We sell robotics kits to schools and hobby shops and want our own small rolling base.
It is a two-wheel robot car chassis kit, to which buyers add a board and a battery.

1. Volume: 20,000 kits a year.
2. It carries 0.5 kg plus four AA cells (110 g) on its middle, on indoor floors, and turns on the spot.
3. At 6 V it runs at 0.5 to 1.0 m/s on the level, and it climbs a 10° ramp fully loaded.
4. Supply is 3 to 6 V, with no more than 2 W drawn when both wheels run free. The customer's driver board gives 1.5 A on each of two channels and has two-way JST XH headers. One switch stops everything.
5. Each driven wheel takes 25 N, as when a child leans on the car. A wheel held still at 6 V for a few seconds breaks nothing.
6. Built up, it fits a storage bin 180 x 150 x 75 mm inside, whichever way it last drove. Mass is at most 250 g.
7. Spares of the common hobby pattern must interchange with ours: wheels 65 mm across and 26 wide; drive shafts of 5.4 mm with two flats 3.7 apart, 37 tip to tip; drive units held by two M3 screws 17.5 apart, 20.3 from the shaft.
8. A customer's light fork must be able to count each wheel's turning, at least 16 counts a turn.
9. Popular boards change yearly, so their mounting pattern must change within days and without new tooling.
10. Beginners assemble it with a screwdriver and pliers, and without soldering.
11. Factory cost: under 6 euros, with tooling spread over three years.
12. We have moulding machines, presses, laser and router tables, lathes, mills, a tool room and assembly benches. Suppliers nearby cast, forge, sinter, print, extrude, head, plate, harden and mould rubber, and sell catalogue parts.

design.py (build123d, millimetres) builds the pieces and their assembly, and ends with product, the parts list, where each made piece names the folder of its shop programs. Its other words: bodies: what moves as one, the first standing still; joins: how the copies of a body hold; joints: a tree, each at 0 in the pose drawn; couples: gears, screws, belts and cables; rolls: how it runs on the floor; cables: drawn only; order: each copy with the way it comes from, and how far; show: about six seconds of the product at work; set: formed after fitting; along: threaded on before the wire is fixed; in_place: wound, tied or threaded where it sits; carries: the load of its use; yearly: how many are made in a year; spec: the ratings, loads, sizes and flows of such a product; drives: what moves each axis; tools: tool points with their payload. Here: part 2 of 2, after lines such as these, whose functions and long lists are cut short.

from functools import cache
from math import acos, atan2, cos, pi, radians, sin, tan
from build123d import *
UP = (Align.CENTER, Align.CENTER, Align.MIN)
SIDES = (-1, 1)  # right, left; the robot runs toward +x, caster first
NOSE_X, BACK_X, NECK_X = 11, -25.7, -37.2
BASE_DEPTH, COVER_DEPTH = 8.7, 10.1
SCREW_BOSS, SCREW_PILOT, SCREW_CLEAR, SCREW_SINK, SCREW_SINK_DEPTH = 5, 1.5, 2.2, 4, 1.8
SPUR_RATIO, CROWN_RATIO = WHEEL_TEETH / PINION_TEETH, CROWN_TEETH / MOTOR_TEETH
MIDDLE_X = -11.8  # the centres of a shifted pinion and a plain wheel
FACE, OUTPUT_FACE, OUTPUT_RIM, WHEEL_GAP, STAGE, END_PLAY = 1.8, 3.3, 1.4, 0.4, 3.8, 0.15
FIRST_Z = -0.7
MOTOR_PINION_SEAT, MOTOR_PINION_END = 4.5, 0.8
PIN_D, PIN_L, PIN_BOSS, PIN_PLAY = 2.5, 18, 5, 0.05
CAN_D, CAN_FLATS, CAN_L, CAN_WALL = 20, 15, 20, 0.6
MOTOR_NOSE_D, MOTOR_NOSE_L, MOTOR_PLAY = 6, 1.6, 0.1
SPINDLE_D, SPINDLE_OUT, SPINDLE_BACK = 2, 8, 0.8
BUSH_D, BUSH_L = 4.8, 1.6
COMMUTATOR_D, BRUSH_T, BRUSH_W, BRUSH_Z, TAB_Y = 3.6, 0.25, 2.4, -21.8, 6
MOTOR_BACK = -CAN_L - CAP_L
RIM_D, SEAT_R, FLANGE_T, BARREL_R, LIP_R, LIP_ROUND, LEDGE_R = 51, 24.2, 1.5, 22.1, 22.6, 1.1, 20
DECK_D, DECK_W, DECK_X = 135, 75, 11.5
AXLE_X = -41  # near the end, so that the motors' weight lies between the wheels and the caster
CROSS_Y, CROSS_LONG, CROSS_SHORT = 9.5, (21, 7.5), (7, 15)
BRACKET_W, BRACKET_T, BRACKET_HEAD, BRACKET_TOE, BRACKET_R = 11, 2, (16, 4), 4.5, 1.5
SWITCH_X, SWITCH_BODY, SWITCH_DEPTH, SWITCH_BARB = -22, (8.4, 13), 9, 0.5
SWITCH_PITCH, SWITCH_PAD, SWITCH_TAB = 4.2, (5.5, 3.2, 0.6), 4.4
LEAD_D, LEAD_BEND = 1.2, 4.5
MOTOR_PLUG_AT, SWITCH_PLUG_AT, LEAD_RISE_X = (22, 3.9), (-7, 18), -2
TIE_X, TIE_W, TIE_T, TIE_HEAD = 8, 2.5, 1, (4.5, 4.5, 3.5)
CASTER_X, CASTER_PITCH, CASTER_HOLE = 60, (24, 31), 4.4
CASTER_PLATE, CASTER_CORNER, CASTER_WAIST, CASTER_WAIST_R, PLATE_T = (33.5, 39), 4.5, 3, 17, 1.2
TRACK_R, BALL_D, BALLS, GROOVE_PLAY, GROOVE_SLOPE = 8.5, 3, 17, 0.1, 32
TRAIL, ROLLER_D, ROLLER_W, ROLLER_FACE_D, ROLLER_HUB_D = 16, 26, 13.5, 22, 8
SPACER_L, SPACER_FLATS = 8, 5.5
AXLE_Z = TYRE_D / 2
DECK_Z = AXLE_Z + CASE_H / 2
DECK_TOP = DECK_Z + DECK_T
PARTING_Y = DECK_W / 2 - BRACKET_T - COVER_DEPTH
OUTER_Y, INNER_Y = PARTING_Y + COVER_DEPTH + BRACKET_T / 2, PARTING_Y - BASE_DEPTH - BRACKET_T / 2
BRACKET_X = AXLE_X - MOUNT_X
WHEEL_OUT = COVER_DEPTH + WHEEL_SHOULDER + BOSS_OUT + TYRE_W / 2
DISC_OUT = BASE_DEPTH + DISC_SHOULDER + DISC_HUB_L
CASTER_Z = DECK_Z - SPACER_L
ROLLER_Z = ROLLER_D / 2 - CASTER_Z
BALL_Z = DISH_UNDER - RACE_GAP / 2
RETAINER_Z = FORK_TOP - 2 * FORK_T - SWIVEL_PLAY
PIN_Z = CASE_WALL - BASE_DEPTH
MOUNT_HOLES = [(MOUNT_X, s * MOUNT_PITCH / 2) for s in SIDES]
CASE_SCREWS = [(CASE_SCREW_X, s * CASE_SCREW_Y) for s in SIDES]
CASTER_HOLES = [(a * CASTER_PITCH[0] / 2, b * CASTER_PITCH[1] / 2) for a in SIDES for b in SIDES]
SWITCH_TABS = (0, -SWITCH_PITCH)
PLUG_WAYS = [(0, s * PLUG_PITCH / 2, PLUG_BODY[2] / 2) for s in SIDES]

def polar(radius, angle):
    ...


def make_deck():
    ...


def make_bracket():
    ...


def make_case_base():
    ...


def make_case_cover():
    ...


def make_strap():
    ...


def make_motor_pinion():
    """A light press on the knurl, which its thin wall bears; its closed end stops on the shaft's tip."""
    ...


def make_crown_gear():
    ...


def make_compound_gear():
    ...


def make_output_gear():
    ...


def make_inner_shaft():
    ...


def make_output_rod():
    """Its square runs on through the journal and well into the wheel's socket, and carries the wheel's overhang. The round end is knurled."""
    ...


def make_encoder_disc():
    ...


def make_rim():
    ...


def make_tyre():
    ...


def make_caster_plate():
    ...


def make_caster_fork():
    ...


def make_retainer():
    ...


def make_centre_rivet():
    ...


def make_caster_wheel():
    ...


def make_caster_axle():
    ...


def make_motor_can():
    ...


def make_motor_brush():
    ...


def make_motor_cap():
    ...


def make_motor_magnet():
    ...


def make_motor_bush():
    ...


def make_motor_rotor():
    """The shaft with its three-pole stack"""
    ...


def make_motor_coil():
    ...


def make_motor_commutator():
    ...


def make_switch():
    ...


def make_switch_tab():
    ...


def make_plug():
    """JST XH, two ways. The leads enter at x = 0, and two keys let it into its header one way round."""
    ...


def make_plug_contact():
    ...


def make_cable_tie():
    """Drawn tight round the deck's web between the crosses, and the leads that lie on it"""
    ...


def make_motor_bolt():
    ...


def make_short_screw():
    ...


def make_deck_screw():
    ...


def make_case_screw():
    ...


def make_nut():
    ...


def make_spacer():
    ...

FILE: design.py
def make_middle_pin():
    with BuildPart() as pin:
        Cylinder(PIN_D / 2, PIN_L, align=UP)
        chamfer(pin.edges().filter_by(GeomType.CIRCLE), 0.25)
    return pin.part


def make_ball():
    with BuildPart() as ball:
        Sphere(BALL_D / 2)
    return ball.part


# The two gear motors are alike: one is turned over, so that both have their solder tabs inboard
DRIVES = [Location((AXLE_X, s * PARTING_Y, AXLE_Z), (-90 * s, 0, 180)) for s in SIDES]
MOTORS = [drive * Location((BACK_X, 0, 0), (0, 90, 0)) for drive in DRIVES]
CASTER = Location((CASTER_X, 0, CASTER_Z), (0, 0, 180))
ROLLER = CASTER * Location((TRAIL, 0, ROLLER_Z), (-90, 0, 0))
SWITCH = Location((SWITCH_X, 0, DECK_TOP))
PLUGS = [*[Location((MOTOR_PLUG_AT[0], s * MOTOR_PLUG_AT[1], DECK_TOP)) for s in SIDES], Location((*SWITCH_PLUG_AT, DECK_TOP), (0, 0, 90))]
OVER = Rot(180, 0, 0)

if __name__ == "__main__":
    bracket, case_base, case_cover, strap = make_bracket(), make_case_base(), make_case_cover(), make_strap()
    motor_pinion, crown_gear, compound_gear = make_motor_pinion(), make_crown_gear(), make_compound_gear()
    output_gear, inner_shaft, output_rod, middle_pin = make_output_gear(), make_inner_shaft(), make_output_rod(), make_middle_pin()
    rim, tyre, encoder_disc = make_rim(), make_tyre(), make_encoder_disc()
    can, cap, brush, magnet, bush = make_motor_can(), make_motor_cap(), make_motor_brush(), make_motor_magnet(), make_motor_bush()
    rotor, coil, commutator = make_motor_rotor(), make_motor_coil(), make_motor_commutator()
    motor_bolt, nut, case_screw, short_screw, deck_screw = make_motor_bolt(), make_nut(), make_case_screw(), make_short_screw(), make_deck_screw()
    spacer, ball, switch_tab, plug, plug_contact = make_spacer(), make_ball(), make_switch_tab(), make_plug(), make_plug_contact()
    assembly = Compound(children=[
        Pos(0, 0, DECK_Z) * make_deck(),  # Deck-1
        *[Location((BRACKET_X, s * y + BRACKET_T / 2, DECK_TOP), (90, 0, 0)) * bracket for s in SIDES for y in (INNER_Y, OUTER_Y)],  # Bracket
        *[d * OVER * case_base for d in DRIVES],  # Case base
        *[d * case_cover for d in DRIVES],  # Case cover
        *[d * Pos(x, y, COVER_DEPTH - SCREW_SINK_DEPTH) * case_screw for d in DRIVES for x, y in CASE_SCREWS],  # Case screw
        *[d * strap for d in DRIVES],  # Strap
        *[m * can for m in MOTORS],  # Motor can
        *[m * cap for m in MOTORS],  # Motor cap
        *[m * Location((0, 0, BRUSH_Z), (turn, 0, 0)) * brush for m in MOTORS for turn in (0, 180)],  # Motor brush
        *[m * Rot(0, 0, turn) * magnet for m in MOTORS for turn in (0, 180)],  # Motor magnet
        *[m * Pos(0, 0, z) * bush for m in MOTORS for z in (MOTOR_NOSE_L - CAN_WALL - BUSH_L, MOTOR_BACK - BUSH_L / 2)],  # Motor bush
        *[m * rotor for m in MOTORS],  # Motor rotor
        *[m * Rot(0, 0, turn) * coil for m in MOTORS for turn in (0, 120, 240)],  # Motor coil
        *[m * commutator for m in MOTORS],  # Motor commutator
        *[m * Pos(0, 0, SPINDLE_OUT - MOTOR_PINION_SEAT) * motor_pinion for m in MOTORS],  # Motor pinion
        *[d * Pos(MIDDLE_X, 0, PIN_Z) * middle_pin for d in DRIVES],  # Middle pin
        *[d * Pos(MIDDLE_X, 0, 0) * crown_gear for d in DRIVES],  # Crown gear
        *[d * Pos(x, 0, z) * compound_gear for d in DRIVES for x, z in ((0, FIRST_Z), (MIDDLE_X, FIRST_Z + STAGE))],  # Compound gear
        *[d * output_gear for d in DRIVES],  # Output gear
        *[d * output_rod for d in DRIVES],  # Output rod
        *[d * OVER * inner_shaft for d in DRIVES],  # Inner shaft
        *[d * OVER * Pos(0, 0, DISC_OUT) * encoder_disc for d in DRIVES],  # Encoder disc
        *[d * Pos(0, 0, WHEEL_OUT) * rim for d in DRIVES],  # Rim
        *[d * Pos(0, 0, WHEEL_OUT) * tyre for d in DRIVES],  # Tyre
        *[d * Pos(x, y, COVER_DEPTH + BRACKET_T) * motor_bolt for d in DRIVES for x, y in MOUNT_HOLES],  # Motor bolt
        *[d * Pos(x, y, -BASE_DEPTH - BRACKET_T) * OVER * Rot(0, 0, 90) * nut for d in DRIVES for x, y in MOUNT_HOLES],  # Nut
        CASTER * make_caster_plate(),  # Caster plate-1
        CASTER * make_caster_fork(),  # Caster fork-1
        *[CASTER * Pos(*polar(TRACK_R, 2 * pi * k / BALLS), BALL_Z) * ball for k in range(BALLS)],  # Ball
        CASTER * Pos(0, 0, RETAINER_Z) * make_retainer(),  # Retainer-1
        CASTER * make_centre_rivet(),  # Centre rivet-1
        ROLLER * make_caster_wheel(),  # Caster wheel-1
        ROLLER * make_caster_axle(),  # Caster axle-1
        *[CASTER * Pos(x, y) * spacer for x, y in CASTER_HOLES],  # Spacer
        *[CASTER * Pos(x, y, -PLATE_T) * OVER * short_screw for x, y in CASTER_HOLES],  # Short screw
        *[Pos(CASTER_X + x, y, DECK_TOP) * deck_screw for x, y in CASTER_HOLES],  # Deck screw
        SWITCH * Rot(0, 0, 90) * make_switch(),  # Switch-1
        *[SWITCH * Pos(x, 0, -SWITCH_DEPTH - SWITCH_PAD[2]) * switch_tab for x in SWITCH_TABS],  # Switch tab
        *[p * plug for p in PLUGS],  # Plug
        *[p * Pos(*way) * plug_contact for p in PLUGS for way in PLUG_WAYS],  # Plug contact
        Pos(TIE_X, 0, DECK_Z) * make_cable_tie(),  # Cable tie-1
    ])

YELLOW, WHITE, ZINC = "#ffd90f plastic", "#f4f0e6 plastic", "zinc steel"
MASKED = "#b5813f plastic"  # clear acrylic in its kraft masking paper, as it is sold
MOTOR = f"DC motor 130, 6 V, 9600 rpm, 1.5 A stall, short knurled shaft {SPINDLE_D} x {SPINDLE_OUT} from the front face"
ROCKER = "miniature rocker switch KCD11, one pole, 3 A"
PLUG = "JST XH plug, 2 ways, keyed, with crimp contacts, 3 A"
# N m at the wheel: the catalogue's peak, and what a jammed wheel can get from the motor's 7.1 mN m at 90 % a mesh.
# That is 28 N on a tooth of the output gear, and 55 MPa at its root even with all of it on the tip.
PEAK, JAMMED = 0.078, 0.23
NAMES = ("right", "left")
AXLE = [0, 1, 0]


def copies(piece, side, each=1):
    """The copies of a piece in the right (0) or left (1) drive."""
    return [f"{piece}-{side * each + k + 1}" for k in range(each)]


def every(piece, count):
    return [f"{piece}-{k + 1}" for k in range(count)]


def at(place, x=0, y=0, z=0):
    return list((place * Pos(x, y, z)).position)


def stator(k):
    return copies("Motor can", k) + copies("Motor cap", k) + copies("Motor brush", k, 2) + copies("Motor magnet", k, 2) + copies("Motor bush", k, 2)


def armature(k):
    return copies("Motor rotor", k) + copies("Motor coil", k, 3) + copies("Motor commutator", k)


def gear_train(k):
    """From the wheel back to the motor: each turning body, its gear, where its axis lies and how much faster it turns than the one before."""
    first, second = copies("Compound gear", k, 2)
    side, drive = NAMES[k], DRIVES[k]
    return [(f"{side} wheel", f"Output gear-{k + 1}", at(drive), AXLE, None),
            (f"{side} second gear", second, at(drive, MIDDLE_X), AXLE, -SPUR_RATIO),
            (f"{side} first gear", first, at(drive), AXLE, -SPUR_RATIO),
            (f"{side} crown", f"Crown gear-{k + 1}", at(drive, MIDDLE_X), AXLE, -SPUR_RATIO),
            (f"{side} rotor", f"Motor pinion-{k + 1}", at(MOTORS[k]), [SIDES[k], 0, 0], CROWN_RATIO)]


def drive_bodies(k):
    bodies = {name: [gear] for name, gear, *_ in gear_train(k)}
    bodies[f"{NAMES[k]} wheel"] += [f"{piece}-{k + 1}" for piece in ("Output rod", "Inner shaft", "Encoder disc", "Rim", "Tyre")]
    bodies[f"{NAMES[k]} rotor"] += armature(k)
    return bodies


def drive_joins(k):
    pairs = [("Motor pinion", "Motor rotor", "press"), ("Middle pin", "Case base", "press"), ("Output rod", "Inner shaft", "press"),
             ("Output gear", "Output rod", "press"), ("Rim", "Output gear", "press"), ("Encoder disc", "Inner shaft", "press"),
             ("Tyre", "Rim", "snap"), ("Strap", "Case base", "snap"), ("Strap", "Case cover", "snap")]
    return [[f"{a}-{k + 1}", f"{b}-{k + 1}", how] for a, b, how in pairs]


def put(names, way=None, travel=30):
    step = {"put": names if isinstance(names, list) else [names]}
    return step | {"from": way, "travel": travel} if way else step


def drive_groups(k):
    """Motor with pinion, gear motor and wheel, each built on the bench."""
    n, side, out, inboard = k + 1, NAMES[k], [0, SIDES[k], 0], [0, -SIDES[k], 0]
    first, second = copies("Compound gear", k, 2)
    return [
        {"group": f"{side} motor", "steps": [put(stator(k) + armature(k)), put(f"Motor pinion-{n}", [-1, 0, 0], 10)]},
        {"group": f"{side} shaft", "steps": [put(f"Inner shaft-{n}"), put(f"Output rod-{n}", out, 10)]},
        {"group": f"{side} gear motor", "steps": [
            put(f"Case base-{n}"), put(f"Middle pin-{n}", out), put(f"@{side} shaft", out), put(f"Crown gear-{n}", out), put(f"@{side} motor", out),
            put(first, out), put(second, out), put(f"Output gear-{n}", out), put(f"Case cover-{n}", out), put(copies("Case screw", k, 2), out),
            put(f"Strap-{n}", [1, 0, 0]), put(f"Encoder disc-{n}", inboard, 10)]},
        {"group": f"{side} wheel", "steps": [put(f"Rim-{n}"), put(f"Tyre-{n}", out)]},
    ]


def drive_mounting(k):
    """The deck lies upside down on the inner bracket's head. The gear motor is laid on it against that bracket, the outer bracket slides
    into its notch, and the upper nut stands in its trap; the bolts then line everything up, and the lower nut is run on last."""
    out, inboard = [0, SIDES[k], 0], [0, -SIDES[k], 0]
    inner, outer = copies("Bracket", k, 2)
    lower, upper = copies("Nut", k, 2)[::SIDES[k]]
    return [put(inner, [0, 0, 1]), put(f"@{NAMES[k]} gear motor", [0, 0, -1]), put(outer, out, 10), put(upper, [0, 0, -1]),
            put(copies("Motor bolt", k, 2), out, 35), put(lower, inboard, 8)]


def lead(finish, *points):
    return {"d": LEAD_D, "finish": finish, "through": [["chassis", place, way] for place, way in points]}


def motor_leads(k):
    """From each solder tab up through the cross, along the deck under the tie, and into the motor's plug."""
    s, up, ahead = SIDES[k], [0, 0, 1], [1, 0, 0]
    tabs = sorted((at(MOTORS[k], CAN_FLATS / 2 + BRUSH_T, y * TAB_Y, BRUSH_Z) for y in SIDES), key=lambda point: point[2])
    ways = [at(PLUGS[k], *way) for way in PLUG_WAYS[::s]]
    lying, leads = DECK_TOP + LEAD_D / 2, []
    for finish, tab, way in zip(("red plastic", "black plastic"), tabs, ways):
        lane, inward = way[1], [-1, -1.5 * s, 0]
        sag = [LEAD_RISE_X + 0.6 * LEAD_BEND, lane + 0.9 * s * LEAD_BEND, tab[2] - 0.5]
        leads.append(lead(finish, (tab, inward), (sag, inward), ([LEAD_RISE_X, lane, lying - LEAD_BEND], up),
                          ([LEAD_RISE_X + LEAD_BEND, lane, lying], ahead), ([TIE_X + TIE_W, lane, lying], ahead), (way, ahead)))
    return leads


def switch_leads():
    """From each tab in a loop under the deck, up through the left cross, and into the switch's plug."""
    leads = []
    for x, way in zip(SWITCH_TABS, PLUG_WAYS[::-1]):
        tab, end = at(SWITCH, x, 0, -SWITCH_DEPTH - SWITCH_PAD[2] - SWITCH_TAB), at(PLUGS[2], *way)
        across = [end[0] - tab[0], CROSS_Y, 0]
        loop = [tab[0] + across[0] / 2, CROSS_Y / 2, tab[2] - Vector(across).length / 2]
        leads.append(lead("red plastic", (tab, [0, 0, -1]), (loop, across), ([end[0], CROSS_Y, tab[2]], [0, 0, 1]), ([end[0], CROSS_Y, end[2] - LEAD_BEND], [0, 0, 1]),
                          ([end[0], CROSS_Y + LEAD_BEND, end[2]], [0, 1, 0]), (end, [0, 1, 0])))
    return leads


def tapped(length):
    return [{"male": False, "d": 3, "pitch": 0.5, "from": [0, 0, 0], "to": [0, 0, length]}]


product = {
    "name": "Mini two-wheel robot chassis",
    "yearly": 20000,
    "pieces": {
        "Deck": {"folder": "deck", "material": "polycarbonate (PC)", "finish": "clear"},
        "Bracket": {"folder": "bracket", "material": "acrylic", "finish": MASKED},
        "Case base": {"folder": "case_base", "material": "ABS", "finish": YELLOW},
        "Case cover": {"folder": "case_cover", "material": "ABS", "finish": YELLOW},
        "Strap": {"folder": "strap", "material": "TPU", "finish": "clear"},
        "Motor pinion": {"folder": "motor_pinion", "material": "acetal (POM)", "finish": WHITE},
        "Crown gear": {"folder": "crown_gear", "material": "acetal (POM)", "finish": WHITE},
        "Compound gear": {"folder": "compound_gear", "material": "acetal (POM)", "finish": WHITE},
        "Output gear": {"folder": "output_gear", "material": "acetal (POM)", "finish": WHITE},
        "Inner shaft": {"folder": "inner_shaft", "material": "acetal (POM)", "finish": WHITE},
        "Output rod": {"folder": "output_rod", "material": "bolt steel 23MnB4", "finish": "steel"},
        "Encoder disc": {"folder": "encoder_disc", "material": "ABS", "finish": "black plastic"},
        "Rim": {"folder": "rim", "material": "ABS", "finish": YELLOW},
        "Tyre": {"folder": "tyre", "material": "rubber NR", "finish": "black rubber"},
        "Caster plate": {"folder": "caster_plate", "material": "steel DC01", "finish": ZINC},
        "Caster fork": {"folder": "caster_fork", "material": "steel DC01", "finish": ZINC},
        "Retainer": {"folder": "retainer", "material": "steel DC01", "finish": ZINC},
        "Centre rivet": {"folder": "centre_rivet", "material": "cold-heading steel C10C", "finish": ZINC, "set": True},
        "Caster axle": {"folder": "caster_axle", "material": "mild steel S235", "finish": ZINC, "set": True},
        "Caster wheel": {"folder": "caster_wheel", "material": "PP", "finish": "white plastic"},
        "Motor can": {"bought": MOTOR, "material": "steel", "finish": ZINC, "grams": 5.5},
        "Motor cap": {"bought": MOTOR, "material": "PA6", "finish": "black plastic", "grams": 1},
        "Motor brush": {"bought": MOTOR, "material": "phosphor bronze", "finish": "brass", "grams": 0.06},
        "Motor magnet": {"bought": MOTOR, "material": "ferrite", "finish": "dark grey plastic", "grams": 2.2},
        "Motor bush": {"bought": MOTOR, "material": "sintered bronze", "finish": "bronze", "grams": 0.15},
        "Motor rotor": {"bought": MOTOR, "material": "steel", "finish": "steel", "grams": 4.2},
        "Motor coil": {"bought": MOTOR, "material": "copper", "finish": "copper", "grams": 0.5},
        "Motor commutator": {"bought": MOTOR, "material": "copper", "finish": "copper", "grams": 0.3},
        "Switch": {"bought": ROCKER, "material": "PA6", "finish": "black plastic", "grams": 1.6},
        "Switch tab": {"bought": ROCKER, "material": "brass", "finish": "brass", "grams": 0.06},
        "Plug": {"bought": PLUG, "material": "PA6", "finish": WHITE, "grams": 0.12},
        "Plug contact": {"bought": PLUG, "material": "phosphor bronze", "finish": "tin", "grams": 0.04},
        "Cable tie": {"bought": "cable tie 2.5 x 100, cut short", "material": "PA6", "finish": "black plastic", "grams": 0.15},
        "Spacer": {"bought": "hexagon spacer M3x8, tapped through", "material": "brass", "finish": "brass", "grams": 1.3, "threads": tapped(SPACER_L)},
        "Middle pin": {"bought": "ISO2338 2.5x18"},
        "Ball": {"bought": "BALL 3"},
        "Case screw": {"bought": "TAPPING 2x14"},
        "Motor bolt": {"bought": "ISO7045 M3x30"},  # drawn up lightly, to 0.08 N m: 130 N, or 9 MPa on the acrylic under its head
        "Nut": {"bought": "ISO4032 M3"},
        "Short screw": {"bought": "ISO7045 M3x5"},
        "Deck screw": {"bought": "ISO7045 M3x6"},
    },
    "bodies": {"chassis": ["Deck-1"], **drive_bodies(0), **drive_bodies(1), "fork": ["Caster fork-1", "Caster axle-1"], "caster wheel": ["Caster wheel-1"]},
    "joins": [*drive_joins(0), *drive_joins(1), ["Centre rivet-1", "Caster plate-1", "stake"], ["Caster axle-1", "Caster fork-1", "stake"],
              ["Switch-1", "Deck-1", "snap"], ["Cable tie-1", "Deck-1", "tie"], *[[name, "Deck-1", "rests"] for name in every("Plug", len(PLUGS))]],
    "joints": [
        *[{"name": name, "type": "hinge", "on": "chassis", "moves": name, "at": place, "axis": axis} for k in (0, 1) for name, _, place, axis, _ in gear_train(k)],
        {"name": "swivel", "type": "hinge", "on": "chassis", "moves": "fork", "at": at(CASTER, z=BALL_Z), "axis": [0, 0, 1]},
        {"name": "caster wheel", "type": "hinge", "on": "fork", "moves": "caster wheel", "at": at(ROLLER), "axis": AXLE},
    ],
    "couples": [{"follows": fast[0], "drive": slow[0], "ratio": fast[4], "between": [fast[1], slow[1]]} for k in (0, 1) for slow, fast in zip(gear_train(k), gear_train(k)[1:])],
    # At 6 V each wheel runs free at 197 rpm (0.67 m/s) and pulls 2.4 N at its peak torque
    "drives": [{"joint": f"{NAMES[k]} wheel", "by": [f"Motor can-{k + 1}", f"Motor rotor-{k + 1}"], "rated": 0.03, "peak": PEAK, "speed": 1180, "brake": False} for k in (0, 1)],
    # Battery and payload go on the middle of the deck. The bare kit's weight lies 35 mm from the axle toward the caster, and holds it
    # down with 0.07 N m, more than the rated torque of both drives; with four AA cells (110 g) that is 0.13 N m. The tyres slip first.
    "tools": [{"on": "Deck-1", "at": [DECK_X, 0, DECK_TOP], "payload_kg": 0.5}],
    "carries": [{"on": ["Deck-1"], "newtons": 5}],
    "rolls": {"along": [1, 0, 0], "wheels": [["right wheel", "Tyre-1"], ["left wheel", "Tyre-2"], ["caster wheel", "Caster wheel-1"]]},
    # One rail, 3 to 6 V (four AA cells), 0.32 A running and 3 A with both motors stalled. The kit has no battery or board: three
    # keyed plugs go into the builder's two-channel H-bridge (1.5 A a channel). Leads are 0.25 mm2:
    #   Plug-1, channel A, 1.5 A: red and black to the right motor
    #   Plug-2, channel B, 1.5 A: red and black to the left motor
    #   Plug-3, 3 A: red from the battery's plus to the switch, and red from the switch to the bridge's supply
    # The switch is the stop: it cuts the rail, and both drives with it. There is no brake. The builder's light forks are to read
    # the slotted discs, but the deck has no mounts for them yet.
    "cables": [*motor_leads(0), *motor_leads(1), *switch_leads()],
    # Gears, journals and the caster's race are greased as they go together. Motors and switch get their leads and plugs on the
    # bench; the plugs pass through the switch's opening and the crosses, and are laid on the deck last.
    "order": [
        *drive_groups(0), *drive_groups(1),
        {"group": "caster", "steps": [
            put("Caster fork-1"), *[put(ball, [0, 0, 1], 10) for ball in every("Ball", BALLS)], put("Caster plate-1", [0, 0, 1], 10),
            put("Retainer-1", [0, 0, -1]), put("Centre rivet-1", [0, 0, -1]), put("Caster wheel-1", [0, 0, -1]), put("Caster axle-1", [0, -1, 0]),
            put(every("Spacer", 4), [0, 0, 1], 10), put(every("Short screw", 4), [0, 0, -1])]},
        put("Deck-1"), *drive_mounting(0), *drive_mounting(1),
        put(["Switch-1", *every("Switch tab", len(SWITCH_TABS))], [0, 0, 1]),
        put("@caster", [0, 0, -1]), put(every("Deck screw", 4), [0, 0, 1]),
        *[put(f"@{NAMES[k]} wheel", [0, SIDES[k], 0]) for k in (0, 1)],
        *[put([f"Plug-{k + 1}", *copies("Plug contact", k, 2)], [0, 0, 1]) for k in range(len(PLUGS))],
        put("Cable tie-1") | {"in_place": "tied"},
    ],
    "show": [{"move": {"roll": 200}, "seconds": 2}, {"move": {"swivel": 180}, "seconds": 0.8}, {"move": {"roll": 0}, "seconds": 2},
             {"move": {"swivel": 270, "left wheel": 180, "right wheel": -180}, "seconds": 1.2}],
    # Loads: the torque on a jammed wheel, and the wheel's rating of 2.5 kg.
    "spec": {"grams": 210, "size": [150, 135, 65], "volts": 6, "watts": 2,
             "loads": [{"joint": "right wheel", "newton_metres": JAMMED}, {"on": "Rim-1", "newtons": 25, "way": [0, 0, 1], "at": at(DRIVES[0], y=SEAT_R, z=WHEEL_OUT)}]},
}
